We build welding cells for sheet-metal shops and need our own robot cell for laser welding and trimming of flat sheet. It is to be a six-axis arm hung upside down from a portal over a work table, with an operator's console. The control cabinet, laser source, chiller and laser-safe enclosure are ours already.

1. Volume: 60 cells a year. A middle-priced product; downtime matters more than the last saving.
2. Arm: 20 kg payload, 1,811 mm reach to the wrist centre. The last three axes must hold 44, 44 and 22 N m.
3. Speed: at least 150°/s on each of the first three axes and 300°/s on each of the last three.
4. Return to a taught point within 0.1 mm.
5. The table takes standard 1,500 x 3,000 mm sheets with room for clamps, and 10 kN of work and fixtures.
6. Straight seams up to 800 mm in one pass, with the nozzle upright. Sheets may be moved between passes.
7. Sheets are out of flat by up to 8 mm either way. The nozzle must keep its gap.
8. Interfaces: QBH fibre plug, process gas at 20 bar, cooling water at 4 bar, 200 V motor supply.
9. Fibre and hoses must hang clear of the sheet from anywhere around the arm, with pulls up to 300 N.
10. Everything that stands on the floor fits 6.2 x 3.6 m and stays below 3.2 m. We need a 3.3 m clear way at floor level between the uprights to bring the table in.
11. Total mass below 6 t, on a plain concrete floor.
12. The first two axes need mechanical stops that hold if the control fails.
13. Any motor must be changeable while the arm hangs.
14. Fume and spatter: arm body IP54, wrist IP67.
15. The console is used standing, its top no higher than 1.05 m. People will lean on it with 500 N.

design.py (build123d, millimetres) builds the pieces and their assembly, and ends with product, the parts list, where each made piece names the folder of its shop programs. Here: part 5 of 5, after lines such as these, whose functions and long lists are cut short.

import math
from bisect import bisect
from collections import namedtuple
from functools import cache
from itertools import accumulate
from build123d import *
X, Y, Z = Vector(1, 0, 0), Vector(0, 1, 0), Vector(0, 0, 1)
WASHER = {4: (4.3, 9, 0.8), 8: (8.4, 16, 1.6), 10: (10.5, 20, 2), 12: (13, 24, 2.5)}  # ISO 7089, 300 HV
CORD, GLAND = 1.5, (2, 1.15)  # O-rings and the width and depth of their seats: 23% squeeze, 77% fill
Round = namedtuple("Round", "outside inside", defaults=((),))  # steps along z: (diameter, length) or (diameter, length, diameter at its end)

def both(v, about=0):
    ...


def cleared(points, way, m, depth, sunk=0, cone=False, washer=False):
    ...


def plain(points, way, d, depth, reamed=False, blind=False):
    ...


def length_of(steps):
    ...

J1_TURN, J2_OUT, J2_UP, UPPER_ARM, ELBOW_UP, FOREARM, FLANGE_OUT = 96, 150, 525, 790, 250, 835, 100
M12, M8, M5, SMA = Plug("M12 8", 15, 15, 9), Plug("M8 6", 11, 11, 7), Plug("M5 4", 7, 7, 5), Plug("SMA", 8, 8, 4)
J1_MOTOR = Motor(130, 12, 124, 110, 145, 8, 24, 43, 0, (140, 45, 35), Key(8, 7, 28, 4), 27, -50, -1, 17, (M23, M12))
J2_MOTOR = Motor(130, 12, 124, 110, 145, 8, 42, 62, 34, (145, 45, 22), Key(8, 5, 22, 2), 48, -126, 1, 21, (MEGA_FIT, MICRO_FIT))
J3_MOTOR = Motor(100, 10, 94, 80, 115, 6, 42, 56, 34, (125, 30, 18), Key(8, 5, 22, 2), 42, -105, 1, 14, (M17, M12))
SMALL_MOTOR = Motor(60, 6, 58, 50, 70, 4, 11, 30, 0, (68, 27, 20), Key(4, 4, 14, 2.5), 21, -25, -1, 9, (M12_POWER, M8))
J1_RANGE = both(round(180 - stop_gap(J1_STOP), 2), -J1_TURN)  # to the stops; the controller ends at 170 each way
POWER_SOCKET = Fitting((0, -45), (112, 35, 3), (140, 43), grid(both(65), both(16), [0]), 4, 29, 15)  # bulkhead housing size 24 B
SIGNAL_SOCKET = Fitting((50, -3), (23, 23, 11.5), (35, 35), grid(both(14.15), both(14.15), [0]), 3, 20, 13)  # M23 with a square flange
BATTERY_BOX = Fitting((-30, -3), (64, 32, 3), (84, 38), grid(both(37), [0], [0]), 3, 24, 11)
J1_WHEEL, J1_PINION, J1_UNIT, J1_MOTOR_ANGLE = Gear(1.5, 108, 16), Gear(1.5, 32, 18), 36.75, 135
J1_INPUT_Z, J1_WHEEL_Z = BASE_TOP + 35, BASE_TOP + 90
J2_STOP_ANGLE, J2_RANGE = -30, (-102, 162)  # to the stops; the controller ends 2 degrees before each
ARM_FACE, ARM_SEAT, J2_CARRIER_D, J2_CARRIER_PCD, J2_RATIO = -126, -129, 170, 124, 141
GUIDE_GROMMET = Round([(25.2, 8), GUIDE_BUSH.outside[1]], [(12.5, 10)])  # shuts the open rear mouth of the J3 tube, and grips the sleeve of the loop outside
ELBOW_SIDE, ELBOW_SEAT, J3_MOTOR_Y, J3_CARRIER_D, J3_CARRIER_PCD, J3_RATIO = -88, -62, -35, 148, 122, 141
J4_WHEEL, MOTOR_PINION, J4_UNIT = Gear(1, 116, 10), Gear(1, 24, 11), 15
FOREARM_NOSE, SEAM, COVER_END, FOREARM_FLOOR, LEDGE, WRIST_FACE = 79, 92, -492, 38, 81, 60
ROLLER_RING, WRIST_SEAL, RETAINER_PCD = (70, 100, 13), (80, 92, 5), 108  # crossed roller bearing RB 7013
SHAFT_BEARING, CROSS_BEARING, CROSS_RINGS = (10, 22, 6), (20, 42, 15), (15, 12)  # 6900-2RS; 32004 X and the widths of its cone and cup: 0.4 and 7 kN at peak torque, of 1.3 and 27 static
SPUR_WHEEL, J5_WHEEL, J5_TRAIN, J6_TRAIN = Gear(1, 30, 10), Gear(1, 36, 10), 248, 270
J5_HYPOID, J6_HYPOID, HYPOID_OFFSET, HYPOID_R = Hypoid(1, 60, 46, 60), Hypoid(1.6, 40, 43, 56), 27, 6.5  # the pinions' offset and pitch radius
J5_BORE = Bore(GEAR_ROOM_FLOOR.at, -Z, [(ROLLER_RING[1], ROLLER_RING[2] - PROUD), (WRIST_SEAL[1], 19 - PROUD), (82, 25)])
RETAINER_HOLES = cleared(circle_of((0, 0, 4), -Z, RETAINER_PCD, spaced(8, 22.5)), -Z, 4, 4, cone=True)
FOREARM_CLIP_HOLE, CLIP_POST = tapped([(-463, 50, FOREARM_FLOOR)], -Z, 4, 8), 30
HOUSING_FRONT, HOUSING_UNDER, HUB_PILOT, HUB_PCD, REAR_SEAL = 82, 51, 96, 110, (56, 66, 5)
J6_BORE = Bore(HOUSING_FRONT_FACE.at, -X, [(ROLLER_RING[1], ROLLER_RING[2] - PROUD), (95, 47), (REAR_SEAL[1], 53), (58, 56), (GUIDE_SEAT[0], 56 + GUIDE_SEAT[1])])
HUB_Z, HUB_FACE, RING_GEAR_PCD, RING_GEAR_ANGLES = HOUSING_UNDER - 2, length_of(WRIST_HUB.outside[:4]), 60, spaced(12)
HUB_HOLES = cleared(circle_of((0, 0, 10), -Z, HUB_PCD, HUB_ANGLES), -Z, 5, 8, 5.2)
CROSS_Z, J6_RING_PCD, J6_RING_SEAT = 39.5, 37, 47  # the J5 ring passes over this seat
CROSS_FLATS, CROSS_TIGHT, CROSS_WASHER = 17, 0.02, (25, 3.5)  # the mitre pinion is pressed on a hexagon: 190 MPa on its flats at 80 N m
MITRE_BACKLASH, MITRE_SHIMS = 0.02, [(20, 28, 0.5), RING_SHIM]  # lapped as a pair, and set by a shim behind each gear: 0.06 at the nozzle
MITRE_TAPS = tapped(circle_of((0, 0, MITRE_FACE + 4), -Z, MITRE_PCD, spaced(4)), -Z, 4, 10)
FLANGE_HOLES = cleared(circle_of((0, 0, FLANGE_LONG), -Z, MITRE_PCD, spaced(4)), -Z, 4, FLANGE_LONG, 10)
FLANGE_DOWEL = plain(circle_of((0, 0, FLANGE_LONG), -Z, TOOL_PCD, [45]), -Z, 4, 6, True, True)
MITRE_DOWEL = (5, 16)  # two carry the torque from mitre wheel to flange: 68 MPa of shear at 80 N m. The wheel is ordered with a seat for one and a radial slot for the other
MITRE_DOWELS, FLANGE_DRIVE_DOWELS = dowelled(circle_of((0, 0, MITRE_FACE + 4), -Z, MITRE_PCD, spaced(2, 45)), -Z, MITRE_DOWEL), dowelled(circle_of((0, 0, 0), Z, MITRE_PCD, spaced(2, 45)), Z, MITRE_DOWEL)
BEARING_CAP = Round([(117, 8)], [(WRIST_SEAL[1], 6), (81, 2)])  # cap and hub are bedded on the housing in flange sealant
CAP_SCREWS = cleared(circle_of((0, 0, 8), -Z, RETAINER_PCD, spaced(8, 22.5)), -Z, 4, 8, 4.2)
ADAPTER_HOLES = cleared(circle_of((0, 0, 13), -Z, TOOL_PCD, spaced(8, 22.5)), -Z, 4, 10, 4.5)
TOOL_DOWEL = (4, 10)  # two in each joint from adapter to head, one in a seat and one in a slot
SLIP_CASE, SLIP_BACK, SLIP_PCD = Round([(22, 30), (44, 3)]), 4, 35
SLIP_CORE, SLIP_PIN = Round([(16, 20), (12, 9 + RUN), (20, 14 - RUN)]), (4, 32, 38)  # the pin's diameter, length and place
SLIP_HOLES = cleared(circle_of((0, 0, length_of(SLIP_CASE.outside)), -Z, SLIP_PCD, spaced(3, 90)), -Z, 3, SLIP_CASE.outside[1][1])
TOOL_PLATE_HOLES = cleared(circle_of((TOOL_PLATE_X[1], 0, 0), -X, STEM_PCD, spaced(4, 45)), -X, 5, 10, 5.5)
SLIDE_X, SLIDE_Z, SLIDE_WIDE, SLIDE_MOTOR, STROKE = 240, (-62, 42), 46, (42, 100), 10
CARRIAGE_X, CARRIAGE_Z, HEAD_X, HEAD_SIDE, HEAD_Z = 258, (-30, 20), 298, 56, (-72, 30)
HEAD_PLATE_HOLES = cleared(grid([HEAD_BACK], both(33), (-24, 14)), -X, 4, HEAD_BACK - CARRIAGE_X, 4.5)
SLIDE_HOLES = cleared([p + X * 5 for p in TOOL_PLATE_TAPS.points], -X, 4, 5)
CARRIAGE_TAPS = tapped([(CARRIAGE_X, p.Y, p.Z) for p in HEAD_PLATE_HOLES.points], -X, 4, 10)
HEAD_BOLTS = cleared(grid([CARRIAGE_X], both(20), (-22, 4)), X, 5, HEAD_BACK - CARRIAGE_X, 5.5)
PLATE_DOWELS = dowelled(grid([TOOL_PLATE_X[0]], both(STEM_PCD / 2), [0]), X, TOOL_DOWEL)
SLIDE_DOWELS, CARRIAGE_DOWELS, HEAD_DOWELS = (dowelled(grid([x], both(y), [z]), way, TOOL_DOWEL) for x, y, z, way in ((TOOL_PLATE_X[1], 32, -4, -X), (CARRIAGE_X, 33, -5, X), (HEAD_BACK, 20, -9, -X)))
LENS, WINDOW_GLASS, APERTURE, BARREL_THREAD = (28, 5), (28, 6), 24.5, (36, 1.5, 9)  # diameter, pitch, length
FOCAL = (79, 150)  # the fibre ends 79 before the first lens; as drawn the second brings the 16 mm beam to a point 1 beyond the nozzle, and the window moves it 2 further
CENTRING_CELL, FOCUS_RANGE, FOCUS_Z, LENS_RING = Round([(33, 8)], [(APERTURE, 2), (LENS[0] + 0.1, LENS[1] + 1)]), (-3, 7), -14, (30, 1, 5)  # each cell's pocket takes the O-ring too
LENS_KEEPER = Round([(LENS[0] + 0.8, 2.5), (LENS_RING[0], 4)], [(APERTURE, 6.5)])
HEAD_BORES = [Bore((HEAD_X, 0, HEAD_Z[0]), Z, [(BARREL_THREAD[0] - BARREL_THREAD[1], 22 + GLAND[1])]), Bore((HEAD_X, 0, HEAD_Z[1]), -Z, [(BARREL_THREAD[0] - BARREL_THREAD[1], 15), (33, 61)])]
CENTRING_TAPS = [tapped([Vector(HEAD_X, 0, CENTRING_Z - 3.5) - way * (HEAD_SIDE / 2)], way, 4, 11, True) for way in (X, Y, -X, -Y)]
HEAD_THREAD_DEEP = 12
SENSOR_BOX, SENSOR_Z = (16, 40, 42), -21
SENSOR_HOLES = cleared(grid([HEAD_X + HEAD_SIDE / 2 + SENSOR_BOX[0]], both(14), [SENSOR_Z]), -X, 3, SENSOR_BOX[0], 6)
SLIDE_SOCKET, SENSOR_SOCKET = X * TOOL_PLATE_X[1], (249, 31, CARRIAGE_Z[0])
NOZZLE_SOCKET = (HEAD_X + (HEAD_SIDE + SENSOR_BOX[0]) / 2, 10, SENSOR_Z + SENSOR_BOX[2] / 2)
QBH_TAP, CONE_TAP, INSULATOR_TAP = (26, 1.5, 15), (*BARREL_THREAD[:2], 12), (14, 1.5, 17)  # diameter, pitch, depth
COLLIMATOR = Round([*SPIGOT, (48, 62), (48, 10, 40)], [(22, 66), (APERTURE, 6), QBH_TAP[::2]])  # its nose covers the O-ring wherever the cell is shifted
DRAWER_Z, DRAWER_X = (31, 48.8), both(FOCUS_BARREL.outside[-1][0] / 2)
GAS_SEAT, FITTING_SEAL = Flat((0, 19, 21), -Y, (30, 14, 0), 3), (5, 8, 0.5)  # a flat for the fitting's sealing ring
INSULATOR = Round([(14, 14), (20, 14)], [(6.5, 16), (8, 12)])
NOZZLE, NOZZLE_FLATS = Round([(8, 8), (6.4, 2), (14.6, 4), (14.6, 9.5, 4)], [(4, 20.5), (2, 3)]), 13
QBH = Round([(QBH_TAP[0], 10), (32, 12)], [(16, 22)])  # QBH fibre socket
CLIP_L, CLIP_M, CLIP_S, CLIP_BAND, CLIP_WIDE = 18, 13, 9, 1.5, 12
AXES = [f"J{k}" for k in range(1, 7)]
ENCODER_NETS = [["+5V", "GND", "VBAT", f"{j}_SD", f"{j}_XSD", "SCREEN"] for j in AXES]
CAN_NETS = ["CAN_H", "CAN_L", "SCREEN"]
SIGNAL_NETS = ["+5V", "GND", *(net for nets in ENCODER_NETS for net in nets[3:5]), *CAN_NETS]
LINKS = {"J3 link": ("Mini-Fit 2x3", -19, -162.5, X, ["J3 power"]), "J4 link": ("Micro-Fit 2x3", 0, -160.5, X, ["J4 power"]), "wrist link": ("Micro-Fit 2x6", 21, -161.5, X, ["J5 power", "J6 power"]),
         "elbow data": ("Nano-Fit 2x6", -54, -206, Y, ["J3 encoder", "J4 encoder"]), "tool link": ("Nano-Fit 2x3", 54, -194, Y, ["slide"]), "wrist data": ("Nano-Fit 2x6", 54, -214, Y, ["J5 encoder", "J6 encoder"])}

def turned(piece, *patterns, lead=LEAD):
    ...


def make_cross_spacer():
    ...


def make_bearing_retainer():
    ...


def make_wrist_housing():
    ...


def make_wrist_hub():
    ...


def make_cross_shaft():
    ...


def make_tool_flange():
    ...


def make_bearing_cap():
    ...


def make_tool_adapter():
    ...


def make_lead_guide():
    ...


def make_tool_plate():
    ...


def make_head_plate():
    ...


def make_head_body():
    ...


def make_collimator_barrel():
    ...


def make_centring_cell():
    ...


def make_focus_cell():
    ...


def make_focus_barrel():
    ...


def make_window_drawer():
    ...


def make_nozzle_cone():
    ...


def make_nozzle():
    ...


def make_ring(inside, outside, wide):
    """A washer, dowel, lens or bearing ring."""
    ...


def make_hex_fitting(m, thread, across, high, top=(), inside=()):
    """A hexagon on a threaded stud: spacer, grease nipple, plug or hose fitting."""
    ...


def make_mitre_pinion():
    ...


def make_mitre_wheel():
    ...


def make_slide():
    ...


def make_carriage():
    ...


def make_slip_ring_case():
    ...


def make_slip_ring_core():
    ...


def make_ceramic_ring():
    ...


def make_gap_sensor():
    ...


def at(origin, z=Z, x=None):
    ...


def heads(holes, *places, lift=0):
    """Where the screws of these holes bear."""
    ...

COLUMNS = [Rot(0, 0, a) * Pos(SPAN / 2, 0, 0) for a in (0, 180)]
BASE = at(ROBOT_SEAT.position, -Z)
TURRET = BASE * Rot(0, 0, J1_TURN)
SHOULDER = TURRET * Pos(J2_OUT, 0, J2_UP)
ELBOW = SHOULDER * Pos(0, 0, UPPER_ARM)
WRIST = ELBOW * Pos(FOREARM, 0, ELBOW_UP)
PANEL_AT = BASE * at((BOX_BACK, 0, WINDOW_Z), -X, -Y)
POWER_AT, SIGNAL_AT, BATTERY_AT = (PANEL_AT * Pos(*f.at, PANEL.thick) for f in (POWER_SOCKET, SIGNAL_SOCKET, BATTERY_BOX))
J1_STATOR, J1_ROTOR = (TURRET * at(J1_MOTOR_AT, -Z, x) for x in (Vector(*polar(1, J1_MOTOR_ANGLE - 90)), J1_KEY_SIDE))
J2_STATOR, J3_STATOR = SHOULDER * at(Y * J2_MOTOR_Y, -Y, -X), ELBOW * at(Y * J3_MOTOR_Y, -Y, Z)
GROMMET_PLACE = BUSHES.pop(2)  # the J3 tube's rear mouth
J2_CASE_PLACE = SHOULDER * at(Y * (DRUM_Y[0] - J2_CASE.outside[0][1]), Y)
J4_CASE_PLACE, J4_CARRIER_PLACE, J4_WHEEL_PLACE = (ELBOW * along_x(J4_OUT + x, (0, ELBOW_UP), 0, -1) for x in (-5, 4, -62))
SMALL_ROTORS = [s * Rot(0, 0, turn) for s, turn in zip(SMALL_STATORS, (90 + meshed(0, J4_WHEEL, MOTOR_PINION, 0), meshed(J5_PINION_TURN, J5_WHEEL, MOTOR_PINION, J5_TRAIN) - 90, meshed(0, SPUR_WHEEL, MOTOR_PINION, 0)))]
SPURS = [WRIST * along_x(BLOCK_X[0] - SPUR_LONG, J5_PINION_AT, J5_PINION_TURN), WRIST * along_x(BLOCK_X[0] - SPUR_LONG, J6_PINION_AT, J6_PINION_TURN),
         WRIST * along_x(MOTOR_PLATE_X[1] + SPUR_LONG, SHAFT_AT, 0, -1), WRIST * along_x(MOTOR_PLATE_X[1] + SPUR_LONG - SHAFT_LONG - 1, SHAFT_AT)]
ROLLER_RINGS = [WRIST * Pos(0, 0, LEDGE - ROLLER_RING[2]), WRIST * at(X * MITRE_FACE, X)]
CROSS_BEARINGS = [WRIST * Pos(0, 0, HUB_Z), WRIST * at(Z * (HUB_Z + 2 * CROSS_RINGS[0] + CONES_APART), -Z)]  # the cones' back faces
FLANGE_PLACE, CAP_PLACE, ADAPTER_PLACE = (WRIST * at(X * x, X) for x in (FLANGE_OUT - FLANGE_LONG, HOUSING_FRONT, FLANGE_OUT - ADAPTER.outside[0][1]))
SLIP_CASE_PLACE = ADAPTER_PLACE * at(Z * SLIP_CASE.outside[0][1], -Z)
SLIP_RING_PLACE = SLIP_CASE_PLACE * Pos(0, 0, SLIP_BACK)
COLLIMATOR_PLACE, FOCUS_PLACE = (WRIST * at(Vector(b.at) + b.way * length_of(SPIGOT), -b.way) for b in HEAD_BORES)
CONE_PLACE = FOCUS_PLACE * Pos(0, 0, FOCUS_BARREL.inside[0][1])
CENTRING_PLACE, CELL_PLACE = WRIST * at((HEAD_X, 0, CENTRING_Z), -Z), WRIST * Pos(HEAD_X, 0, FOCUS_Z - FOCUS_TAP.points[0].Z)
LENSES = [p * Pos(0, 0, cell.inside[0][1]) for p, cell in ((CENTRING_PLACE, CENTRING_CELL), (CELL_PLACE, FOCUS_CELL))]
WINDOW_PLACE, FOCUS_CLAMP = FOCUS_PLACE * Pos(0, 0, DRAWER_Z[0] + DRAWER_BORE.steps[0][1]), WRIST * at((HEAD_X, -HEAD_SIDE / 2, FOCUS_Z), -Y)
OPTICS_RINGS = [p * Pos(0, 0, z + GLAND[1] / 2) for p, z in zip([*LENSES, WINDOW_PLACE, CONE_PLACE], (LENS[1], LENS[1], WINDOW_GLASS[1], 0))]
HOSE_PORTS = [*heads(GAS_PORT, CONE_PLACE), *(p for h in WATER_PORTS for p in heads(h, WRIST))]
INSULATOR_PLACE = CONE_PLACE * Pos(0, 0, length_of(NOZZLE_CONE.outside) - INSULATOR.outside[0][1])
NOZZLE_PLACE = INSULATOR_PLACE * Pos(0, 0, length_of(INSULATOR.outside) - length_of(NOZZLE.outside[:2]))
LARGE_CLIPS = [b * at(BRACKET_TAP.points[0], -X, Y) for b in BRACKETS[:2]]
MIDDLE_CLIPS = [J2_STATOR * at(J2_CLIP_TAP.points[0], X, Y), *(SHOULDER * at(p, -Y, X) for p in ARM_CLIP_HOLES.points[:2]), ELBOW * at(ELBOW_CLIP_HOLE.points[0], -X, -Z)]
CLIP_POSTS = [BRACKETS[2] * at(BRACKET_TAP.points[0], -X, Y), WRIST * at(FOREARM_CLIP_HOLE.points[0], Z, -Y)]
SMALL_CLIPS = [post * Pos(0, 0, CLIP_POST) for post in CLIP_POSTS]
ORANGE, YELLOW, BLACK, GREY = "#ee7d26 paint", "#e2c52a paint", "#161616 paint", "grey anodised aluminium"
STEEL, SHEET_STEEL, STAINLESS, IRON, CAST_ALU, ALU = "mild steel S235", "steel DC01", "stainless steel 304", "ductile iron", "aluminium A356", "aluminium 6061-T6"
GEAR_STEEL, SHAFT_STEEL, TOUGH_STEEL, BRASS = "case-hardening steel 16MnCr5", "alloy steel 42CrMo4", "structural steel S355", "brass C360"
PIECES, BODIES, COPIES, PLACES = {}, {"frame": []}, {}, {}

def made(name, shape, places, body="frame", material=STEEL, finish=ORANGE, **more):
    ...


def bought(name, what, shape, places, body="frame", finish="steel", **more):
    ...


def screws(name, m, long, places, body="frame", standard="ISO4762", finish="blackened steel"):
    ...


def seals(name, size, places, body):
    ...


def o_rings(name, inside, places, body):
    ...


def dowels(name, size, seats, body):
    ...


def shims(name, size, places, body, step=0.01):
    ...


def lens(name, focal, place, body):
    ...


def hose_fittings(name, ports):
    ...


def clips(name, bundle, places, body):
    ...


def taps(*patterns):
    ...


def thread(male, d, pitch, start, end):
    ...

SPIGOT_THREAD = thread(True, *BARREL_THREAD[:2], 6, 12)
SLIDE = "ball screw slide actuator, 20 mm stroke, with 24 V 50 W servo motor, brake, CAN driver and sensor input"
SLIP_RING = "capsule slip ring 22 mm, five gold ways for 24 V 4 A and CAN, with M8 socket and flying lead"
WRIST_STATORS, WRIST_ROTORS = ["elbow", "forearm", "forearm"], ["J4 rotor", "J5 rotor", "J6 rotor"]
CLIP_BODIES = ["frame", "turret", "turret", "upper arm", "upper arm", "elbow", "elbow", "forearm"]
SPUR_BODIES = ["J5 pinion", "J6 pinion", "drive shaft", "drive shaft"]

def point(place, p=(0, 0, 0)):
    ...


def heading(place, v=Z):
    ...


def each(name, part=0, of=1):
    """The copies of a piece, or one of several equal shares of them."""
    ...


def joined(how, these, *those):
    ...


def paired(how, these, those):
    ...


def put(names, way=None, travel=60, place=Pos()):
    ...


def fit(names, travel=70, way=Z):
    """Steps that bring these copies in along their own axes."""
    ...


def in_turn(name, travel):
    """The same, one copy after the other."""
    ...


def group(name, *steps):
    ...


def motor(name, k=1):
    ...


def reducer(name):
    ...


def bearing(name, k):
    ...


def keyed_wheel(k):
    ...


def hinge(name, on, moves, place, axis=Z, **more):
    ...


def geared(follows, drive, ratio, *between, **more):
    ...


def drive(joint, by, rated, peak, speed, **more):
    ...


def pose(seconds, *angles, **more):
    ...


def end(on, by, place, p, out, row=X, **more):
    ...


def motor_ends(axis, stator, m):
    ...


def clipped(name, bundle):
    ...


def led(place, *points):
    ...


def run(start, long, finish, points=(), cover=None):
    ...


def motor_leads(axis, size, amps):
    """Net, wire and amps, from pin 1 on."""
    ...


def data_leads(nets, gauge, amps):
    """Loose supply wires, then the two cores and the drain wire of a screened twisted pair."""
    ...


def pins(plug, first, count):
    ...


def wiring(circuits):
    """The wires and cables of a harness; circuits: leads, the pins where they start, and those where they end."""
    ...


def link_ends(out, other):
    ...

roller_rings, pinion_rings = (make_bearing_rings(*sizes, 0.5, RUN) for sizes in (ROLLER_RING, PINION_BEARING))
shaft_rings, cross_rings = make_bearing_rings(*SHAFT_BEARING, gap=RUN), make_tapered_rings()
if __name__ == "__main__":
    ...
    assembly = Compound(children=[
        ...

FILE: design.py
        *bought("Roller bearing inner", "crossed roller bearing RB 7013", roller_rings[0], ROLLER_RINGS, ["wrist", "flange"], grams=160),  # Roller bearing inner
        *bought("Roller bearing outer", "crossed roller bearing RB 7013", roller_rings[1], ROLLER_RINGS, ["forearm", "wrist"], grams=190),  # Roller bearing outer
        *seals("Wrist seal", WRIST_SEAL, [WRIST * Pos(0, 0, J5_BORE.at[2] - J5_BORE.steps[1][1]), CAP_PLACE * at(Z * BEARING_CAP.inside[0][1], -Z)], ["forearm", "wrist"]),  # Wrist seal
        *made("Bearing retainer", make_bearing_retainer(), WRIST * Pos(0, 0, LEDGE), "forearm", STEEL, "blackened steel"),  # Bearing retainer
        *screws("Retainer screw", 4, 12, heads(RETAINER_HOLES, WRIST * Pos(0, 0, LEDGE)), "forearm", "ISO10642"),  # Retainer screw

        *made("Wrist hub", make_wrist_hub(), WRIST * Pos(0, 0, HUB_Z), "wrist", SHAFT_STEEL, YELLOW),  # Wrist hub
        *screws("Hub screw", 5, 10, heads(HUB_HOLES, WRIST * Pos(0, 0, HUB_Z)), "wrist"),  # Hub screw
        *made("Wrist housing", make_wrist_housing(), WRIST, "wrist", CAST_ALU, YELLOW),  # Wrist housing
        *made("Cross shaft", make_cross_shaft(), WRIST * Pos(0, 0, CROSS_Z), "cross shaft", SHAFT_STEEL, "steel"),  # Cross shaft
        *bought("Cross bearing inner", "tapered roller bearing 32004 X", cross_rings[0], CROSS_BEARINGS, "cross shaft", grams=62),  # Cross bearing inner
        *bought("Cross bearing outer", "tapered roller bearing 32004 X", cross_rings[1], [b * Pos(0, 0, CROSS_BEARING[2] - CROSS_RINGS[1]) for b in CROSS_BEARINGS], "wrist", grams=36),  # Cross bearing outer
        *made("Cross spacer", make_cross_spacer(), CROSS_BEARINGS[0] * Pos(0, 0, CROSS_RINGS[0]), "cross shaft", "steel C45", "steel"),  # Cross spacer
        *shims("Mitre pinion shim", MITRE_SHIMS[0], WRIST * at(Z * HUB_Z, -Z), "cross shaft"),  # Mitre pinion shim
        *shims("Mitre wheel shim", MITRE_SHIMS[1], ROLLER_RINGS[1] * Pos(0, 0, -MITRE_SHIMS[1][2]), "flange"),  # Mitre wheel shim
        *bought("Mitre pinion", "straight bevel gear, module 2, 45 teeth, hardened and lapped as a pair, hexagon bore 17", make_mitre_pinion(), WRIST, "cross shaft", grams=380),  # Mitre pinion
        *bought("Mitre washer", "countersunk shaft end washer 25x3.5 for M5", turned(Round([CROSS_WASHER]), cleared([Z * CROSS_WASHER[1]], -Z, 5, CROSS_WASHER[1], cone=True)), WRIST * at(Z * (CROSS_Z - 0.5), -Z), "cross shaft"),  # Mitre washer
        *screws("Mitre screw", 5, 12, WRIST * at(Z * (CROSS_Z - 0.5 - CROSS_WASHER[1]), -Z), "cross shaft", "ISO10642"),  # Mitre screw
        *bought("Mitre wheel", "straight bevel gear, module 2, 45 teeth, hardened and lapped as a pair, bore 50", make_mitre_wheel(), WRIST * at((0, 0, 0), X, -Z), "flange", grams=850, threads=taps(MITRE_TAPS)),  # Mitre wheel
        *seals("Rear seal", REAR_SEAL, WRIST * at(X * (J6_BORE.at[0] - J6_BORE.steps[2][1]), X), "wrist"),  # Rear seal
        *made("Tool flange", make_tool_flange(), FLANGE_PLACE, "flange", SHAFT_STEEL, "nickel"),  # Tool flange
        *dowels("Mitre dowel", MITRE_DOWEL, heads(FLANGE_DRIVE_DOWELS, FLANGE_PLACE), "flange"),  # Mitre dowel
        *screws("Flange screw", 4, 25, heads(FLANGE_HOLES, FLANGE_PLACE), "flange"),  # Flange screw
        *made("Bearing cap", make_bearing_cap(), CAP_PLACE, "wrist", "steel C45", YELLOW),  # Bearing cap
        *screws("Cap screw", 4, 10, heads(CAP_SCREWS, CAP_PLACE), "wrist", finish=YELLOW),  # Cap screw

        *made("Tool adapter", make_tool_adapter(), ADAPTER_PLACE, "flange", ALU, "dark grey anodised aluminium"),  # Tool adapter
        *screws("Adapter screw", 4, 12, heads(ADAPTER_HOLES, ADAPTER_PLACE), "flange"),  # Adapter screw
        *bought("Adapter dowel", "ISO2338 4x14", make_ring(0, 4, 14), heads(FLANGE_DOWEL, FLANGE_PLACE, lift=-FLANGE_DOWEL.depth), "flange"),  # Adapter dowel
        *made("Lead guide", make_lead_guide(), WRIST * at(X * (J6_BORE.at[0] - J6_BORE.steps[-1][1]), X), "wrist", ALU, "black anodised aluminium"),  # Lead guide
        *bought("Slip ring case", SLIP_RING, make_slip_ring_case(), SLIP_CASE_PLACE, "flange", "black plastic", grams=35),  # Slip ring case
        *bought("Slip ring core", SLIP_RING, make_slip_ring_core(), SLIP_RING_PLACE, "wrist", "nickel", grams=25),  # Slip ring core
        *screws("Slip ring screw", 3, 8, heads(SLIP_HOLES, SLIP_CASE_PLACE), "flange"),  # Slip ring screw
        *made("Tool plate", make_tool_plate(), WRIST, "flange", ALU, "black anodised aluminium"),  # Tool plate
        *screws("Tool plate screw", 5, 16, heads(TOOL_PLATE_HOLES, WRIST), "flange"),  # Tool plate screw
        *bought("Height slide", SLIDE, make_slide(), WRIST, "flange", "#77777b paint", grams=1300),  # Height slide
        *bought("Slide carriage", SLIDE, make_carriage(), WRIST, "head", "#8a8888 paint", grams=250, threads=taps(CARRIAGE_TAPS)),  # Slide carriage
        *screws("Slide screw", 4, 14, heads(SLIDE_HOLES, WRIST), "flange"),  # Slide screw
        *made("Head plate", make_head_plate(), WRIST, "head", ALU, GREY),  # Head plate
        *screws("Head plate screw", 4, 16, heads(HEAD_PLATE_HOLES, WRIST), "head"),  # Head plate screw
        *made("Head body", make_head_body(), WRIST, "head", ALU, GREY, threads=[{"male": False, "d": BARREL_THREAD[0], "pitch": BARREL_THREAD[1], "from": b.at, "to": Vector(b.at) + b.way * HEAD_THREAD_DEEP} for b in HEAD_BORES]),  # Head body
        *screws("Head screw", 5, 16, heads(HEAD_BOLTS, WRIST), "head"),  # Head screw
        *dowels("Tool dowel", TOOL_DOWEL, [p for h in (PLATE_DOWELS, SLIDE_DOWELS, CARRIAGE_DOWELS, HEAD_DOWELS) for p in heads(h, WRIST)], ["flange"] * 4 + ["head"] * 4),  # Tool dowel
        *made("Centring cell", make_centring_cell(), CENTRING_PLACE, "head", BRASS, "brass"),  # Centring cell
        *screws("Centring screw", 4, 12, [p for h in CENTRING_TAPS for p in heads(h, WRIST, lift=0.5)], "head", "ISO4026"),  # Centring screw
        *lens("Collimating lens", FOCAL[0], LENSES[0], "head"),  # Collimating lens
        *made("Focus cell", make_focus_cell(), CELL_PLACE, "lens", BRASS, "brass", threads=[thread(False, *LENS_RING[:2], 30, 25)]),  # Focus cell
        *lens("Focusing lens", FOCAL[1], LENSES[1], "lens"),  # Focusing lens
        *bought("Lens ring", "lens retaining ring M30x1", turned(LENS_KEEPER, lead=0), [LENSES[1] * Pos(0, 0, LENS[1] + GLAND[1]), WINDOW_PLACE * at((0, 0, 0), -Z)], ["lens", "head"], "black anodised aluminium", material=ALU, threads=[thread(True, *LENS_RING[:2], 2.5, 6.5)]),  # Lens ring
        *bought("Focus washer", "ISO7089 M4", make_ring(*WASHER[4]), FOCUS_CLAMP, "lens"),  # Focus washer
        *screws("Focus screw", 4, 16, FOCUS_CLAMP * Pos(0, 0, WASHER[4][2]), "lens", finish="stainless steel"),  # Focus screw
        *o_rings("Optics O-ring", LENS[0] - 2 * CORD, OPTICS_RINGS, ["head", "lens", "head", "head"]),  # Optics O-ring
        *made("Collimator barrel", make_collimator_barrel(), COLLIMATOR_PLACE, "head", ALU, GREY, threads=[SPIGOT_THREAD, thread(False, *QBH_TAP[:2], 87, 72)]),  # Collimator barrel
        *bought("Fibre socket", "QBH fibre receiver, M26x1.5", turned(QBH), COLLIMATOR_PLACE * Pos(0, 0, length_of(COLLIMATOR.outside) - QBH.outside[0][1]), "head", "stainless steel", threads=[thread(True, *QBH_TAP[:2], 0, 10)]),  # Fibre socket
        *made("Focus barrel", make_focus_barrel(), FOCUS_PLACE, "head", ALU, GREY, threads=[SPIGOT_THREAD, thread(False, *BARREL_THREAD[:2], 62.5, 50.5)]),  # Focus barrel
        *made("Window drawer", make_window_drawer(), FOCUS_PLACE, "head", ALU, GREY, threads=[thread(False, *LENS_RING[:2], DRAWER_Z[0], DRAWER_Z[0] + LENS_RING[2])]),  # Window drawer
        *bought("Protective window", "fused silica window 28x6", make_ring(0, *WINDOW_GLASS), WINDOW_PLACE, "head", "clear", material="glass"),  # Protective window
        *made("Nozzle cone", make_nozzle_cone(), CONE_PLACE, "head", ALU, "aluminium", threads=[SPIGOT_THREAD, thread(False, *INSULATOR_TAP[:2], 51, 34)]),  # Nozzle cone
        *bought("Fitting seal", "copper sealing ring 5x8x0.5", make_ring(*FITTING_SEAL), HOSE_PORTS, "head", "copper", material="copper"),  # Fitting seal
        *hose_fittings("Gas fitting", HOSE_PORTS[:1]),  # Gas fitting
        *hose_fittings("Water fitting", HOSE_PORTS[1:]),  # Water fitting
        *o_rings("Ceramic O-ring", INSULATOR.outside[0][0], INSULATOR_PLACE * Pos(0, 0, INSULATOR.outside[0][1] + GLAND[1] / 2), "head"),  # Ceramic O-ring
        *bought("Ceramic ring", "ceramic nozzle holder M14x1.5 to M8, with contact sleeve and coaxial lead", make_ceramic_ring(), INSULATOR_PLACE, "head", "#b9bcc2 plastic", grams=18, threads=[thread(True, *INSULATOR_TAP[:2], 0, 14), thread(False, 8, 1.25, 28, 16)]),  # Ceramic ring
        *made("Nozzle", make_nozzle(), NOZZLE_PLACE, "head", "copper", "chrome", threads=[thread(True, 8, 1.25, 0, 8)]),  # Nozzle
        *bought("Gap sensor", "preamplifier of the capacitive gap sensor", make_gap_sensor(), WRIST, "head", "#4c5054 paint", grams=60),  # Gap sensor
        *screws("Sensor screw", 3, 16, heads(SENSOR_HOLES, WRIST), "head"),  # Sensor screw

        *clips("Large clip", CLIP_L, LARGE_CLIPS, CLIP_BODIES[:2]),  # Large clip
        *clips("Middle clip", CLIP_M, MIDDLE_CLIPS, CLIP_BODIES[2:6]),  # Middle clip
        *bought("Clip post", "hexagon spacer M4x30, male-female", make_hex_fitting(4, 7, 7, CLIP_POST, inside=[plain([Z * CLIP_POST], -Z, 4, 9)]), CLIP_POSTS, CLIP_BODIES[6:], "zinc steel", threads=[thread(True, 4, 0.7, 0, -7), thread(False, 4, 0.7, CLIP_POST, CLIP_POST - 9)]),  # Clip post
        *clips("Small clip", CLIP_S, SMALL_CLIPS, CLIP_BODIES[6:]),  # Small clip
        *screws("Clip screw", 4, 8, [c * Pos(0, 0, 2) for c in LARGE_CLIPS + MIDDLE_CLIPS + SMALL_CLIPS], CLIP_BODIES),  # Clip screw
    ])

    joins = [
        *(j for k in (0, 1) for j in (
            *joined("weld", f"Column-{k + 1}", f"Foot plate-{k + 1}", f"Cap plate-{k + 1}"),  # all welds are MAG or TIG fillets
            *joined("weld", each("Foot gusset", k, 2), f"Column-{k + 1}", f"Foot plate-{k + 1}"),
            *joined("weld", each("Cap gusset", k, 2), f"Column-{k + 1}", f"Cap plate-{k + 1}"),
            *joined("weld", each("Beam rib", k, 3), f"Saddle plate-{k + 1}"),
            *joined("press", each("Seat dowel", k, 2), f"Cap plate-{k + 1}"),
            *joined("weld", each("Brace pad", k, 2), f"Brace-{k + 1}"),
            *joined("weld", f"Cross bar-{k + 1}", f"Hanger plate-{k + 1}", *each("Hanger post", k, 2), *each("Hanger gusset", k, 2)),
            *joined("weld", f"Lower side rail-{k + 1}", f"Upper side rail-{k + 1}", *each("Table foot", k, 2), *each("Lower cross rail"), *each("Rail cap", k, 2), *each("Table lug", k, 2)),
            *joined("weld", f"Upper side rail-{k + 1}", *each("Upper cross rail"), *each("Rail cap", k, 2)),
            *joined("weld", f"Console side-{k + 1}", "Console hood-1", f"Console bar-{k + 1}"))),
        *joined("weld", "Beam-1", "Robot plate-1", *each("Diaphragm"), *each("Nut bar"), *each("Beam end"), *each("Saddle plate")),
        *paired("weld", each("Nut bar"), each("Diaphragm")),
        *joined("weld", each("Beam web"), "Beam-1", "Beam lid-1", "Robot plate-1", *each("Diaphragm"), *each("Beam end"), *each("Saddle plate")),
        *([rib, each("Beam web")[PLACES[rib].position.Y > 0], "weld"] for rib in each("Beam rib")),
        *joined("weld", each("Run cleat"), "Beam web-1"),
        *joined("weld", each("Riser cleat"), "Column-1"),
        *joined("weld", "Duct slant-1", "Duct back-1", "Duct riser-1", "Duct run-1"),
        *paired("weld", each("Hanger post") * 2, each("Ring tab") + each("Hanger gusset")),
        ["Ring half-1", "Ring half-2", "weld"],
        *joined("weld", "Pedestal post-1", "Pedestal foot-1", "Pedestal top-1", *each("Pedestal gusset")),
        *paired("weld", each("Pedestal gusset"), ["Pedestal foot-1"] * 4 + ["Pedestal top-1"] * 4),
        *paired("glue", each("Tube flange"), ["J2 cable tube-1", "J3 cable tube-1"]),  # retaining compound
        *paired("press", each("Tube bearing"), ["J2 reducer carrier-1", "J3 reducer carrier-1"]),
        ["J4 cable tube-1", "J4 reducer carrier-1", "glue"],  # retaining compound
        *paired("press", ["J1 seal-1", "J4 seal-1", "Wrist seal-1", "Wrist seal-2", "Rear seal-1"], ["Turret-1", "Elbow-1", "Forearm-1", "Bearing cap-1", "Wrist housing-1"]),
        *paired("press", each("J2 stop pin"), ["Turret-1", "Turret-1", "Upper arm-1"]),
        *paired("glue", each("Tube bush"), ["J2 cable tube-1"] * 2 + ["J3 cable tube-1"]),
        ["Tube grommet-1", "J3 cable tube-1", "press"],
        *joined("press", each("Block dowel") + each("Floor dowel") + each("Forearm dowel"), "Forearm-1"),
        *joined("press", ["Adapter dowel-1", *each("Mitre dowel")], "Tool flange-1"),
        *paired("press", each("Tool dowel"), ["Tool plate-1"] * 4 + ["Head plate-1"] * 4),
        *joined("press", each("Base dowel"), "Levelling plate-1"),
        ["Lead guide-1", "Wrist housing-1", "press"],
        ["Bulkhead seal-1", "Motor plate-1", "glue"],  # so that it cannot roll as the plate slides down between its seats
        ["Gear bush-1", "Gear block-1", "press"],
        *joined("press", each("Pinion bearing outer"), "Pinion block-1"),
        *paired("press", each("Shaft bearing outer"), ["Motor plate-1", "Gear bush-1"]),
        *joined("press", each("Cross bearing outer"), "Wrist hub-1"),
        ["Mitre pinion-1", "Cross shaft-1", "press"],
    ]

    weldments = [
        *(g for k in (0, 1) for g in (
            group(f"column {k + 1}", put(f"Foot plate-{k + 1}"), put(f"Column-{k + 1}", Z), put(f"Cap plate-{k + 1}", Z), *fit(each("Foot gusset", k, 2), 280, X), *fit(each("Cap gusset", k, 2), 280, X),
                  *([] if k else [put(each("Riser cleat"), -Y)])),
            group(f"brace {k + 1}", put(f"Brace-{k + 1}"), *fit(each("Brace pad", k, 2), 60, -Z)),
            group(f"hanger {k + 1}", put(f"Cross bar-{k + 1}"), put(f"Hanger plate-{k + 1}", Z), put(each("Hanger post", k, 2), -Z), put(each("Ring tab", k, 2), -Z), put(each("Hanger gusset", k, 2), X)))),
        group("beam", put("Beam-1"), put(each("Diaphragm"), Z, 400), put(each("Nut bar"), Z, 400), put("Beam web-1", -Y), put("Beam web-2", Y), put("Beam lid-1", Z), *fit("Beam end"), put([*each("Saddle plate"), "Robot plate-1"], -Z), put(each("Beam rib"), Z, 400), put(each("Run cleat"), -Y)),
        group("duct", put("Duct slant-1"), put("Duct back-1", Y), put("Duct riser-1", -Z), put("Duct run-1", -X)),
        group("ring", put("Ring half-1"), put("Ring half-2", -Y)),
        group("table frame", put(each("Table foot")), put(each("Lower side rail"), Z), put(each("Lower cross rail"), Z, 130), put(each("Upper side rail"), Z), put(each("Upper cross rail"), Z, 110),
              *fit("Rail cap"), put(each("Table lug"), Z, 230)),
        group("pedestal", put("Pedestal foot-1"), put("Pedestal post-1", Z), put("Pedestal top-1", Z), *fit("Pedestal gusset", 150, X)),
        group("console", put(each("Console side")), put(each("Console bar"), -Z), put("Console hood-1", Z, 140)),
        *(group(f"J{k + 2} tube", put(f"J{k + 2} cable tube-1"), *fit(f"Tube flange-{k + 1}", 150), *fit(each("Tube bush")[2 * k:2 * k + 2], 15)) for k in (0, 1)),
    ]

    drive_units = [
        group("J1 reducer", put(reducer("J1")), *fit("J1 centre wheel-1"), *fit("J1 wheel screw")),
        group("J1 motor", put(motor("J1")), *fit("J1 key", 10), *fit("J1 pinion-1", 40, -Z), *fit("J1 set screw", 12)),
        *(group(f"J{k + 1} reducer", put(reducer(f"J{k + 1}")), *fit(f"Tube bearing-{k}", 15, -Z)) for k in (1, 2)),
        group("J2 motor", put(motor("J2")), *fit("Input key-1", 10)),
        group("J3 motor", put(motor("J3")), *fit("Input key-2", 10)),
        *(group(f"J{k + 3} motor", put(motor("Wrist", k)), *fit(f"Motor key-{k}", 8), put(f"Motor pinion-{k}", Z, 25, SMALL_ROTORS[k - 1]), *fit(f"Pinion set screw-{k}", 8)) for k in (1, 2, 3)),
        group("turret", put("Turret-1"), put("J1 seal-1", -Z, 50, TURRET), *fit("J1 case O-ring", 10), put("@J1 reducer", -Z, 40, TURRET), *fit("J1 case screw", 80),
              *fit(each("J2 stop pin")[:2])),
        group("upper arm", put("Upper arm-1"), *fit("J2 stop pin-3"), *fit("Drain plug", 130)),
        group("connector plate", put("Connector plate-1"), *fit(["Power socket-1", "Signal socket-1", "Battery box-1"]), *fit("Power socket screw"), *fit("Socket screw"), *fit("Earth stud"), *fit("Earth lock washer"),
              *fit("Earth nut"), *fit("Board spacer"), *fit("Encoder board"), *fit("Board screw")),
    ]

    wrist_units = [
        group("J6 gearbox", put("Gear bush-1"), put(bearing("Shaft", 2), -X, 20, WRIST), put("Drive shaft-1", X, 50, WRIST), *keyed_wheel(2), put("Gear block-1", -X, 50, WRIST),
              *fit("Wrist motor O-ring-2", 10), put("@J6 motor", -X, 40, WRIST), *fit(each("Wrist motor screw", 2, 3), 130)),
        group("wrist drive", put("Motor plate-1"), *fit("Bulkhead seal", 15), put(bearing("Shaft", 1), X, 20, WRIST), *fit("Wrist motor O-ring-1", 10), put("@J5 motor", -X, 40, WRIST), *fit(each("Wrist motor screw", 1, 3), 130),
              put("@J6 gearbox", -X, 150, WRIST), *keyed_wheel(1)),
        group("pinion block", put("Pinion block-1"), *(put(bearing("Pinion", k), -X, 25, WRIST) for k in (2, 1, 5)), *fit(["J5 spacer-1", "Pinion spacer-1"], 90), *(put(bearing("Pinion", k), X, 25, WRIST) for k in (3, 4, 6)),
              *fit("Pinion shim", 10), *fit(["J5 hypoid pinion-1", "J6 hypoid pinion-1"], 140), *fit("Pinion key", 6), *fit(["J5 wheel-1", "J6 wheel-1"], 40, -Z), *fit("Pinion nut", 20)),
        group("flange", put("Tool flange-1"), *fit("Mitre dowel", 20), put(bearing("Roller", 2), -X, 25, WRIST), *fit("Mitre wheel shim", 10, -Z), put("Mitre wheel-1", -X, 20, WRIST), *fit("Flange screw")),
        group("bearing cap", put("Bearing cap-1"), put("Wrist seal-2", -X, 15, WRIST)),
        group("wrist", put("Wrist hub-1"), put(bearing("Cross", 1), -Z, 20, WRIST), *fit("Cross spacer", 30), put(bearing("Cross", 2), Z, 20, WRIST), *fit("Cross shaft"), *fit("Mitre pinion shim", 20), *fit("Mitre pinion", 20, -Z),
              *fit("Mitre washer"), *fit("Mitre screw"), put("Wrist housing-1", -Z, 40, WRIST), *fit("Hub screw"), *fit("Lead guide"), *fit("Rear seal"), put("@flange", X, 70, WRIST), put("@bearing cap", X, 30, WRIST), *fit("Cap screw")),
        group("J4 reducer", put(reducer("J4")), *fit("J4 cable tube", 110, -Z)),
        group("forearm", put("Forearm-1"), *fit("Wrist seal-1"), put(bearing("Roller", 1), Z, 40, WRIST), *fit("Bearing retainer"), *fit("Retainer screw"), put("@wrist", -Z, 70, WRIST),
              *fit("J5 ring shim"), *fit("J5 hub shim"), *fit("J5 ring gear"), *fit("J5 ring screw"), *fit("Floor dowel"), put("@wrist drive", Z, 70, WRIST), *fit("Floor screw"), *fit("Gear block screw", 90), *fit("Block dowel"), put("@pinion block", Z, 50, WRIST), *fit("Block screw"),
              *fit("J6 ring spacer"), *fit("J6 ring gear"), *fit("J6 ring screw"), *fit("Forearm dowel", 20), put("@J4 reducer", -X, 30, WRIST), *fit("J4 carrier screw", 110), *fit("J4 centre wheel"), *fit("J4 wheel screw")),
    ]

    arm = group(
        "arm", put("Base-1"), *fit("J1 stop pin-1"), *fit("J1 stop screw-1", 30), put("@turret", Z, 80, BASE), *fit("J1 carrier screw", 270), *fit("J1 cable tube", 380, -Z), *fit("J1 tube screw", 250),
        *fit(each("Cable bracket")[:2], 230), *fit(each("Bracket screw")[:4], 240), *fit("Large clip", 8), *fit(each("Clip screw")[:2], 15), *fit("J1 motor O-ring", 10), put("@J1 motor", Z, 60, TURRET), *fit("J1 motor screw", 240),
        put("@J2 reducer", -Y, 60, TURRET), *fit("J2 case screw"), put("@J2 motor", Y, 100, TURRET), *fit("J2 motor screw", 240), put("@J2 tube", Y, 340, TURRET), *fit(each("Tube flange screw", 0, 2)),
        *fit("Relief plug"), put("@upper arm", -Y, 60, TURRET), *fit("J2 carrier screw", 140),
        put("@J3 reducer", Y, 40, TURRET), *fit("J3 case screw", 150), put("Elbow-1", Y, 50, TURRET), *fit("J3 carrier screw"), put("@J3 motor", Y, 70, TURRET), *fit("J3 motor screw", 200),
        put("@J3 tube", Y, 290, TURRET), *fit(each("Tube flange screw", 1, 2)), put("J4 seal-1", X, 80, ELBOW), *fit("J4 case O-ring", 10), put("@forearm", X, 90, ELBOW), *in_turn("J4 case screw", 28),
        *fit("J4 motor O-ring", 10), put("@J4 motor", -X, 40, ELBOW), *fit(each("Wrist motor screw", 0, 3), 130), *fit("Grease nipple", 20), *fit("Vent plug", 20), *fit("Grease plug", 15),
        *fit("Cable bracket-3"), *fit(each("Bracket screw")[4:], 100), *fit("Clip post", 20), *fit(each("Middle clip") + each("Small clip"), 20), *fit(each("Clip screw")[2:], 20), *fit("Arm earth lock washer", 20), *fit("Arm earth screw", 20),
        put("@connector plate", Z, 50, PANEL_AT), *fit("Connector plate screw"), *fit("Tube grommet", 10), *fit("Motor cover", 260), *fit("Motor cover screw", 280), *fit("Arm gasket"), *fit("Arm cover"), *fit("Arm cover screw"),
        *fit("Forearm gasket"), *fit("Forearm cover"), *fit("Forearm cover screw"), *fit("Equipment bracket", 100, X), *fit("Equipment screw"), *fit("Blanking screw", 20), *fit("J1 stop pin-2", 135, -Z), *fit("J1 stop screw-2", 30))

    tool_units = [
        group("adapter", put("Tool adapter-1"), put(["Slip ring case-1", "Slip ring core-1"], -X, 40, WRIST), *fit("Slip ring screw", 20)),
        group("tool plate", put("Tool plate-1"), *fit(each("Tool dowel", 0, 2), 15)),
        group("head plate", put("Head plate-1"), *fit(each("Tool dowel", 1, 2), 15)),
        group("focus cell", put("Focus cell-1"), *fit("Focusing lens", 30), *fit("Optics O-ring-2", 30), *fit("Lens ring-1", 20)),
        group("drawer", put("Window drawer-1"), *fit("Optics O-ring-3", 20, -Z), *fit("Protective window", 20, -Z), *fit("Lens ring-2", 20)),
        group("laser head", put("Head body-1"), *fit("Centring cell", 30), *fit("Collimating lens", 30), *fit("Optics O-ring-1", 30), *fit("Collimator barrel"), *fit("Centring screw", 20), *fit("Fibre socket"),
              put("@focus cell", Z, 70, WRIST), *fit("Focus washer", 10), *fit("Focus screw", 25), *fit("Focus barrel"), put("@drawer", X, 50, WRIST), *fit("Optics O-ring-4"), *fit("Nozzle cone"),
              *fit("Fitting seal", 10), *fit("Gas fitting"), *fit("Water fitting"), *fit("Ceramic O-ring", 10), *fit("Ceramic ring"), *fit("Nozzle"), *fit("Gap sensor", 20, X), *fit("Sensor screw"),
              put("@head plate", -X, 20, WRIST), *fit("Head screw")),
    ]

    on_site = [
        put("@column 1"), put("@column 2", Z), put("@beam", Z, 100), *in_turn("Seat screw", 200), *fit("Seat dowel", 70, -Z), *(put(f"@brace {k + 1}", Vector(-1, 0, -1).normalized(), 100, COLUMNS[k]) for k in (0, 1)),
        *in_turn("Brace screw", 200), *fit("Levelling shim", 40), put("Levelling plate-1", -Z), *fit("Levelling screw", 80),
        *fit("Base dowel", 30), put("@arm", -Z, 100), *in_turn("Base washer", 20), *in_turn("Base screw", 70), put("@hanger 1", -Z), put("@hanger 2", -Z), *fit("Hanger screw"),
        put("@ring", -Z, 300), *fit("Ring screw", 20), put("@duct", -Y, 100), *fit("Duct screw", 15), put("@table frame", -Y, 3000), *fit("Table top"), *fit("Table screw"),
        put("@pedestal", Z), put("@console", Z), *fit("Console screw", 30),
        *fit("Adapter dowel"), put("@adapter", X, 70, WRIST), *fit("Adapter screw"), put("@tool plate", X, 20, WRIST), *fit("Tool plate screw"), put(["Height slide-1", "Slide carriage-1"], X, 30, WRIST), *fit("Slide screw"),
        put("@laser head", X, 30, WRIST), *fit("Head plate screw", 90),
    ]

    # The cabinet, which is left out with the light-tight guard, feeds the two sockets of the base and fuses every rail. Its stop circuit cuts the amplifiers and the laser, and drops all brakes.
    # Earth: from the power socket to the base's stud and to the upper arm; turret, elbow and forearm through their motors' frames, on bare faces; the covers of arm and forearm through their screws, on bare metal under the heads
    # Fibre, gas and water hoses come with the laser source and are hung from the ring on site; they end here at their sockets on the head
    # The wiring parts under the arm cover. To change the J2 or J3 motor, six plugs are pulled there and drawn back through its tube; the zero marks then restore the counts
    # 3 x 200 V from one amplifier an axis, each with its earth. On the socket's 40 A contacts: J1 16 A, J2 17.5 A, J3 8.7 A (40, 44 and 24 A for a second); on its 10 A contacts: J4 to J6 2.7 A (7.4)
    # 24 V from six brake outputs, in the same plugs: 0.6 A each
    # 24 V 2.2 A from the power socket and CAN from the signal socket: through the slip ring to the driver in the height slide, which also feeds and reads the gap sensor
    # 5 V 0.5 A and six data pairs, signal socket: through the encoder board to the encoders; 6 V from the battery box keeps their counts
    # Each data pair is twisted and has its own screen, whose drain wire is earthed through the board's spacers
    # Through J1 to J4 the wires lie loose and greased, with no sleeve, and are clipped untwisted at mid travel. The stiffest, the 2.9 mm pairs, bear 690 degrees a metre;
    # the stretch along the axis alone sees 570 at J1, 400 at J2, 580 at J3 and 605 at J4
    # The sleeved tool lead bears 390 and sees 280: J4 twists it, J5 bends it, and a slip ring takes the turns of J6
    stators = [("J1 motor stator-1", J1_MOTOR), ("J2 motor stator-1", J2_MOTOR), ("J3 motor stator-1", J3_MOTOR), *((copy, SMALL_MOTOR) for copy in each("Wrist motor stator"))]
    plugs = [motor_ends(axis, *stator) for axis, stator in zip(AXES, stators)]
    plugs[1]["J2 power"]["mm2"] = 4  # the largest of the Mega-Fit crimp contacts
    holds = list({**clipped("Large clip", CLIP_L), **clipped("Middle clip", CLIP_M), **clipped("Small clip", CLIP_S)}.items())
    leads = {**{f"{axis} power": motor_leads(axis, *load) for axis, load in zip(AXES, [("4 mm2", 16), ("4 mm2", 17.5), ("AWG16", 8.7), *[("AWG22", 2.7)] * 3])},
             **{f"{axis} encoder": data_leads(nets, 26, 0.1) for axis, nets in zip(AXES, ENCODER_NETS)},
             "slide": data_leads(["+24V", "0V", *CAN_NETS], 22, 2.2)}
    at_base = {**{f"{axis} power": (pins("power", 4 * k + 1, 4) if k < 3 else pins("control", 4 * k + 1, 4)) + pins("control", 2 * k + 1, 2) for k, axis in enumerate(AXES)},
               **{f"{axis} encoder": pins("arm data" if k < 3 else "hand data", 6 * (k % 3) + 1, 6) for k, axis in enumerate(AXES)},
               "slide": pins("control", 25, 2) + pins("hand data", 19, 3)}
    at_link = {unit: pins(name, 6 * k + 1, 6) for name, (*_, units) in LINKS.items() for k, unit in enumerate(units)}
    shoulder_wiring = wiring((leads[unit], at_base[unit], at_link.get(unit, pins(unit, 1, 6))) for unit in leads)
    shoulder_wiring["wires"] += [["PE", "control.27", "earth.1", "2.5 mm2 green-yellow"], ["PE", "control.28", "bond.1", "AWG18 PTFE flex green-yellow"]]
    harnesses = [
        {"name": "Arm", "after": "@connector plate",
         "ends": {"power": end("Connector plate-1", "heavy-duty 12", POWER_AT, (-24, 0, -POWER_SOCKET.back), -Z, drawn="Power socket-1", amps=40),
                  "control": end("Connector plate-1", "heavy-duty 36", POWER_AT, (24, 0, -POWER_SOCKET.back), -Z, drawn="Power socket-1", amps=10),
                  "earth": end("Earth stud-1", "ring M5", PLACES["Earth nut-1"], (0, 0, 0), Y, Z),
                  "bond": end("Arm earth screw-1", "ring M4", PLACES["Arm earth screw-1"], (0, 0, 0), -X, Z),
                  "arm data": {"board": "Encoder board-1", "ref": "J2"}, "hand data": {"board": "Encoder board-1", "ref": "J4"},
                  **plugs[0], **plugs[1], **link_ends(-Z, "Elbow")},
         "holds": dict(holds[:4]),
         "runs": [run("power", 255, "Large clip-1", led(BASE, (-60, 14, 57), (0, 4, 90)), "ties"),
                  run("control", 255, "Large clip-1", led(BASE, (-60, -14, 57), (0, -4, 90)), "ties"),
                  run("control", 90, "earth"),
                  run("arm data", 250, "Large clip-1", led(BASE, (-110, 14, 130), (-50, 4, 92), (0, 2, 102)), "ties"),
                  run("hand data", 250, "Large clip-1", led(BASE, (-110, -12, 130), (-50, -6, 92), (0, -4, 102)), "ties"),
                  run("Large clip-1", 312, "Large clip-2", led(BASE, (2, 0, 235), (0, 0, 355))),
                  run("Large clip-2", 270, "J1 power", led(TURRET, (8, 10, 515), (20, 70, 550), (-3, 110, 532)), "sleeve"),
                  run("Large clip-2", 280, "J1 encoder", led(TURRET, (14, 12, 495), (32, 82, 515), (7, 140, 505)), "sleeve"),
                  run("Large clip-2", 190, "J2 power", led(TURRET, (10, 0, 490), (58, 32, 506)), "sleeve"),
                  run("Large clip-2", 226, "J2 encoder", led(TURRET, (8, 0, 515), (55, 30, 543)), "sleeve"),
                  run("Large clip-2", 260, "Middle clip-1", led(TURRET, (10, 0, 502), (56, 32, 525), (78, 90, 525)), "sleeve"),
                  run("Middle clip-1", 812, "Middle clip-2", led(SHOULDER, (-70, 205, 0), (-35, 242, 0), (0, 205, 0), (0, 40, 0), (0, -115, 0), (0, -146, 12), (0, -156, 55), (0, -168, 130))),
                  run("Middle clip-2", 105, "bond"),
                  *(run("Middle clip-2", long, name) for name, long in zip(LINKS, (167, 167, 170, 192, 188, 196)))],
         **shoulder_wiring},
        {"name": "Elbow", "after": "@connector plate",
         "ends": {**link_ends(Z, "Arm"), **plugs[2], **plugs[3], **plugs[4], **plugs[5], "slide": end("Slip ring core-1", "M8 5", SLIP_RING_PLACE, Z * length_of(SLIP_CORE.outside), Z, amps=3)},
         "holds": {**dict(holds[4:]), "grommet": {"by": "Tube grommet-1", "at": point(GROMMET_PLACE, Z * length_of(GUIDE_GROMMET.inside) / 2), "along": heading(GROMMET_PLACE), "after": "Tube grommet-1"}},
         "runs": [*(run(name, long, "Middle clip-3") for name, long in zip(LINKS, (134, 134, 138, 164, 160, 168))),
                  run("Middle clip-3", 630, "grommet", led(ELBOW, (0, -180, -90), (0, -172, -22), (0, -125, 0), (0, 70, 0))),
                  run("grommet", 390, "Middle clip-4", led(ELBOW, (22, 312, 18), (62, 292, 52), (104, 200, 90)), "sleeve"),
                  run("Middle clip-4", 260, "J3 power", led(ELBOW, (100, 30, 88), (60, -20, 72), (0, -18, 60)), "sleeve"),
                  run("Middle clip-4", 220, "J3 encoder", led(ELBOW, (98, 35, 86), (62, -10, 72), (22, 0, 60)), "sleeve"),
                  run("Middle clip-4", 250, "J4 power", led(ELBOW, (88, 58, 112), (30, 68, 155), (15, 78, 195)), "sleeve"),
                  run("Middle clip-4", 240, "J4 encoder", led(ELBOW, (90, 52, 110), (42, 52, 158), (32, 60, 196)), "sleeve"),
                  run("Middle clip-4", 330, "Small clip-1", led(ELBOW, (108, 35, 98), (60, 4, 135), (2, 0, 195), (4, 0, 238)), "sleeve"),
                  run("Small clip-1", 400, "Small clip-2", led(ELBOW, (120, 2, 253), (225, 4, 257)) + led(WRIST, (-530, 26, 52))),
                  run("Small clip-2", 220, "J5 power", led(WRIST, (-410, 42, 100), (-345, 28, 111)), "sleeve"),
                  run("Small clip-2", 225, "J5 encoder", led(WRIST, (-410, 34, 101), (-345, 12, 111)), "sleeve"),
                  run("Small clip-2", 38, "J6 power"),
                  run("Small clip-2", 56, "J6 encoder"),
                  run("Small clip-1", 890, "slide", led(ELBOW, (120, -4, 245)) + led(WRIST, (-600, -6, -6), (-200, 0, 0), (0, 0, 0)), "grey sleeve")],
         **wiring((leads[unit], at_link[unit], pins(unit, 1, 6)) for unit in at_link)},
        {"name": "Slide",
         "ends": {"ring": end("Slip ring case-1", "lead", SLIP_RING_PLACE, Z * -SLIP_BACK, -Z), "slide": end("Height slide-1", "M8 5", WRIST, SLIDE_SOCKET, -X, Y, amps=3)}, "after": "@adapter",
         "runs": [run("ring", 80, "slide", led(WRIST, (138, 7, 0), (144, 0, 8), (150, -8, 0), (156, 0, -8), (161, 6, 0)), "twisted")],
         "wires": [[net, f"ring.{pin}", f"slide.{pin}", f"AWG{gauge} PTFE flex {colour}", amps]
                   for pin, (net, gauge, colour, amps) in enumerate([("+24V", 22, "red", 2.2), ("0V", 22, "black", 2.2), *((net, 26, colour, 0.02) for net, colour in zip(CAN_NETS, ("green", "white", "grey")))], 1)]},
        {"name": "Signal", "after": "Board screw-1",
         "ends": {"socket": end("Connector plate-1", "M23 17", SIGNAL_AT, Z * -SIGNAL_SOCKET.back, -Z, drawn="Signal socket-1"), "board": {"board": "Encoder board-1", "ref": "J1"}},
         "runs": [run("socket", 100, "board", [], "twisted")],
         "wires": [[net, f"socket.{pin}", f"board.{pin}", f"AWG24 PTFE {colour}", amps] for pin, (net, (colour, amps)) in enumerate(zip(SIGNAL_NETS, [("red", 0.5), ("black", 0.5), *[("green", 0.02), ("white", 0.02)] * 7, ("grey", 0)]), 1)]},
        {"name": "Battery", "after": "Board screw-1",
         "ends": {"box": end("Battery box-1", "lead", BATTERY_AT, Z * -BATTERY_BOX.back, -Z), "board": {"board": "Encoder board-1", "ref": "J3"}},
         "runs": [run("box", 65, "board")],
         "wires": [["CELLS", "box.1", "board.1", "AWG24 red", 0.01], ["GND", "box.2", "board.2", "AWG24 black", 0.01]]},
        {"name": "Gap sensor",
         "ends": {"sensor": end("Gap sensor-1", "lead", WRIST, (HEAD_X + (HEAD_SIDE + SENSOR_BOX[0]) / 2, SENSOR_BOX[1] / 2, SENSOR_Z - 10), Y), "slide": end("Slide carriage-1", M5.name, WRIST, SENSOR_SOCKET, -Z)},
         "runs": [run("sensor", 140, "slide", led(WRIST, (315, 48, -45), (275, 40, -76)))],
         "cables": [{"kind": "4xAWG28 screened cable", "d": 2.7, "from": "sensor", "to": "slide", "cores": [["+24V", "1", "1", "brown", 0.05], ["GAP", "2", "2", "black", 0.01], ["0V", "3", "3", "blue", 0.05], ["SCREEN", "4", "4", "grey", 0]]}]},
        {"name": "Nozzle",
         "ends": {"holder": end("Ceramic ring-1", "lead", INSULATOR_PLACE, (0, INSULATOR.outside[1][0] / 2, 18), Y), "sensor": end("Gap sensor-1", SMA.name, WRIST, NOZZLE_SOCKET, Z)},
         "runs": [run("holder", 145, "sensor", led(WRIST, (308, 30, 100), (328, 18, 55)))],
         "cables": [{"kind": "coax RG178", "d": 1.8, "from": "holder", "to": "sensor"}]},
    ]

    product = {
        "name": "Inverted six-axis laser robot on a portal",
        "yearly": 60,
        "pieces": PIECES,
        "bodies": BODIES,
        "joins": joins,
        # The ranges are the bare arm's. In this cell the controller's two-channel position check keeps J2 within 85 each way, J5 within 115 (at 119 the slide's motor
        # can meet the forearm) and J6 within 270, and keeps elbow, forearm and tool under the ring and clear of the portal
        "joints": [
            hinge("J1", "frame", "turret", TURRET * Pos(0, 0, J1_INPUT_Z), range=J1_RANGE),
            hinge("J2", "turret", "upper arm", J2_CASE_PLACE, range=J2_RANGE),
            hinge("J3", "upper arm", "elbow", ELBOW * Pos(0, ELBOW_SIDE, 0), -Y, range=[-185, 273]),
            hinge("J4", "elbow", "forearm", J4_CASE_PLACE, -Z, range=both(200, -90)),
            hinge("J5", "forearm", "wrist", ROLLER_RINGS[0], range=both(180)),
            hinge("J6", "wrist", "flange", ROLLER_RINGS[1], range=both(450)),
            {"name": "follower", "type": "slide", "on": "flange", "moves": "head", "at": point(WRIST, X * SLIDE_X), "axis": heading(WRIST), "range": both(STROKE)},
            {"name": "focus", "type": "slide", "on": "head", "moves": "lens", "at": point(LENSES[1]), "axis": heading(WRIST), "range": FOCUS_RANGE, "holds_by": ["Focus washer-1", "Head body-1"]},
            hinge("J1 input", "turret", "J1 input", PLACES["J1 reducer input-1"]),
            hinge("J1 rotor", "turret", "J1 rotor", J1_ROTOR, -Z),
            hinge("J2 rotor", "turret", "J2 rotor", J2_STATOR, -Z),
            hinge("J3 rotor", "elbow", "J3 rotor", J3_STATOR),
            hinge("J4 input", "elbow", "J4 input", J4_WHEEL_PLACE, -Z),
            *(hinge(rotor, on, rotor, place) for rotor, on, place in zip(WRIST_ROTORS, WRIST_STATORS, SMALL_ROTORS)),
            *(hinge(SPUR_BODIES[k], "forearm", SPUR_BODIES[k], SPURS[k]) for k in (0, 1, 3)),
            hinge("cross shaft", "wrist", "cross shaft", CROSS_BEARINGS[0]),
        ],
        "couples": [
            geared("J1 input", "J1", J1_UNIT, "J1 reducer input-1", "J1 reducer carrier-1", unit=True),
            geared("J1 rotor", "J1 input", -J1_WHEEL.teeth / J1_PINION.teeth, "J1 pinion-1", "J1 centre wheel-1"),
            geared("J2 rotor", "J2", J2_RATIO, "J2 reducer input-1", "J2 reducer carrier-1", unit=True),
            geared("J3 rotor", "J3", J3_RATIO - 1, "J3 reducer input-1", "J3 reducer carrier-1", unit=True),  # one less, as the motor rides on the carrier
            geared("J4 input", "J4", -J4_UNIT, "J4 reducer input-1", "J4 reducer carrier-1", unit=True),
            geared("J4 rotor", "J4 input", -J4_WHEEL.teeth / MOTOR_PINION.teeth, "Motor pinion-1", "J4 centre wheel-1"),
            geared("J5 pinion", "J5", -J5_HYPOID.teeth, "J5 hypoid pinion-1", "J5 ring gear-1"),  # bought as a matched set
            geared("J5 rotor", "J5 pinion", -J5_WHEEL.teeth / MOTOR_PINION.teeth, "Motor pinion-2", "J5 wheel-1"),
            geared("cross shaft", "J6", -1, "Mitre pinion-1", "Mitre wheel-1"),
            geared("J6 pinion", "cross shaft", J6_HYPOID.teeth, "J6 hypoid pinion-1", "J6 ring gear-1"),  # likewise; this train also turns when J5 does, which the controller takes out
            geared("drive shaft", "J6 pinion", -1, "Spur wheel-1", "J6 wheel-1"),
            geared("J6 rotor", "drive shaft", -SPUR_WHEEL.teeth / MOTOR_PINION.teeth, "Motor pinion-3", "Spur wheel-2"),
        ],
        "stops": [
            *({"joint": "J1", "at": a, "between": each("J1 stop pin")} for a in J1_RANGE),
            *({"joint": "J2", "at": a, "between": ["J2 stop pin-3", post]} for a, post in zip(J2_RANGE, each("J2 stop pin"))),
            *({"joint": "follower", "at": z, "between": ["Slide carriage-1", "Height slide-1"]} for z in both(STROKE)),
            *({"joint": "focus", "at": z, "between": ["Focus screw-1", "Head body-1"]} for z in FOCUS_RANGE),
        ],
        "drives": [  # motor torque x ratio x 0.8 (0.65 through a hypoid set); the amplifiers limit the peaks to what gearing and bearings bear
            drive("J1", motor("J1"), 940, 2400, 195),
            drive("J2", motor("J2"), 1180, 3000, 175),
            drive("J3", motor("J3"), 535, 1500, 180),
            drive("J4", motor("Wrist", 1), 73, 200, 360),
            drive("J5", motor("Wrist", 2), 74, 120, 360),  # it holds its own 44 N m and, through the mitre pair, the 22 of J6
            drive("J6", motor("Wrist", 3), 39, 80, 550, **{"with": "J5"}),  # the controller slows both where their speeds add up to over 720
            drive("follower", ["Height slide-1", "Slide carriage-1"], 170, 500, 250),
        ],
        "tools": [{"on": "Tool flange-1", "at": point(WRIST, X * FLANGE_OUT), "payload_kg": 20}],
        "tolerances": {"together": [["Cap plate", "Saddle plate"]]},
        "harnesses": harnesses,
        "order": [*weldments, *drive_units, *wrist_units, arm, *tool_units, *on_site],
        "stands": False,
        "mounted": [*each("Foot plate"), *each("Table foot"), "Pedestal foot-1"],  # the floor anchors are the site's, and are left out
        "carries": [{"on": each("Table top"), "newtons": 10_000}],
        "spec": {"grams": 5_100_000,
                 "volts": 200,
                 "loads": [{"on": "Tool flange-1", "newtons": 200, "way": [0, 0, -1]}, *({"joint": joint, "newton_metres": load} for joint, load in (("J4", 44), ("J5", 44), ("J6", 22)))],
                 "flows": [{"of": "gas", "bar": 20, "in": point(PLACES["Gas fitting-1"], Z * 16), "out": point(NOZZLE_PLACE, Z * (length_of(NOZZLE.outside) - 1)), "bore": 1.2},
                           {"of": "water", "bar": 4, "in": point(PLACES["Water fitting-1"], Z * 16), "out": point(PLACES["Water fitting-2"], Z * 16), "bore": 2}]},
        "show": [
            pose(1.3, 25.4, -7.7, 20, -113.5, 29.8, 110.7),
            pose(0.4, 25.4, 3.6, 44.5, -107.1, 42.2, 102.9),
            {"move": {"follower": 5}, "seconds": 0.2},
            pose(0.4, 12.7, -2.8, 37.5, -103.7, 40.1, 106, steady=True),
            pose(0.4, -3.1, -4.3, 37, -94.4, 41.4, 104.6, steady=True),
            pose(0.4, -22, -2.2, 39.2, -81, 42.8, 88.9, steady=True),
            pose(0.4, -37.4, 3.6, 44.5, -72.9, 42.2, 77.1, steady=True),
            {"move": {"J1": -150}, "seconds": 1.6, "steady": True},
            {"move": {"follower": 0, "J2": -7.7, "J3": 20}, "seconds": 0.4},
            pose(1.4, 0, 0, 0, 0, 0, 0),
        ],
    }
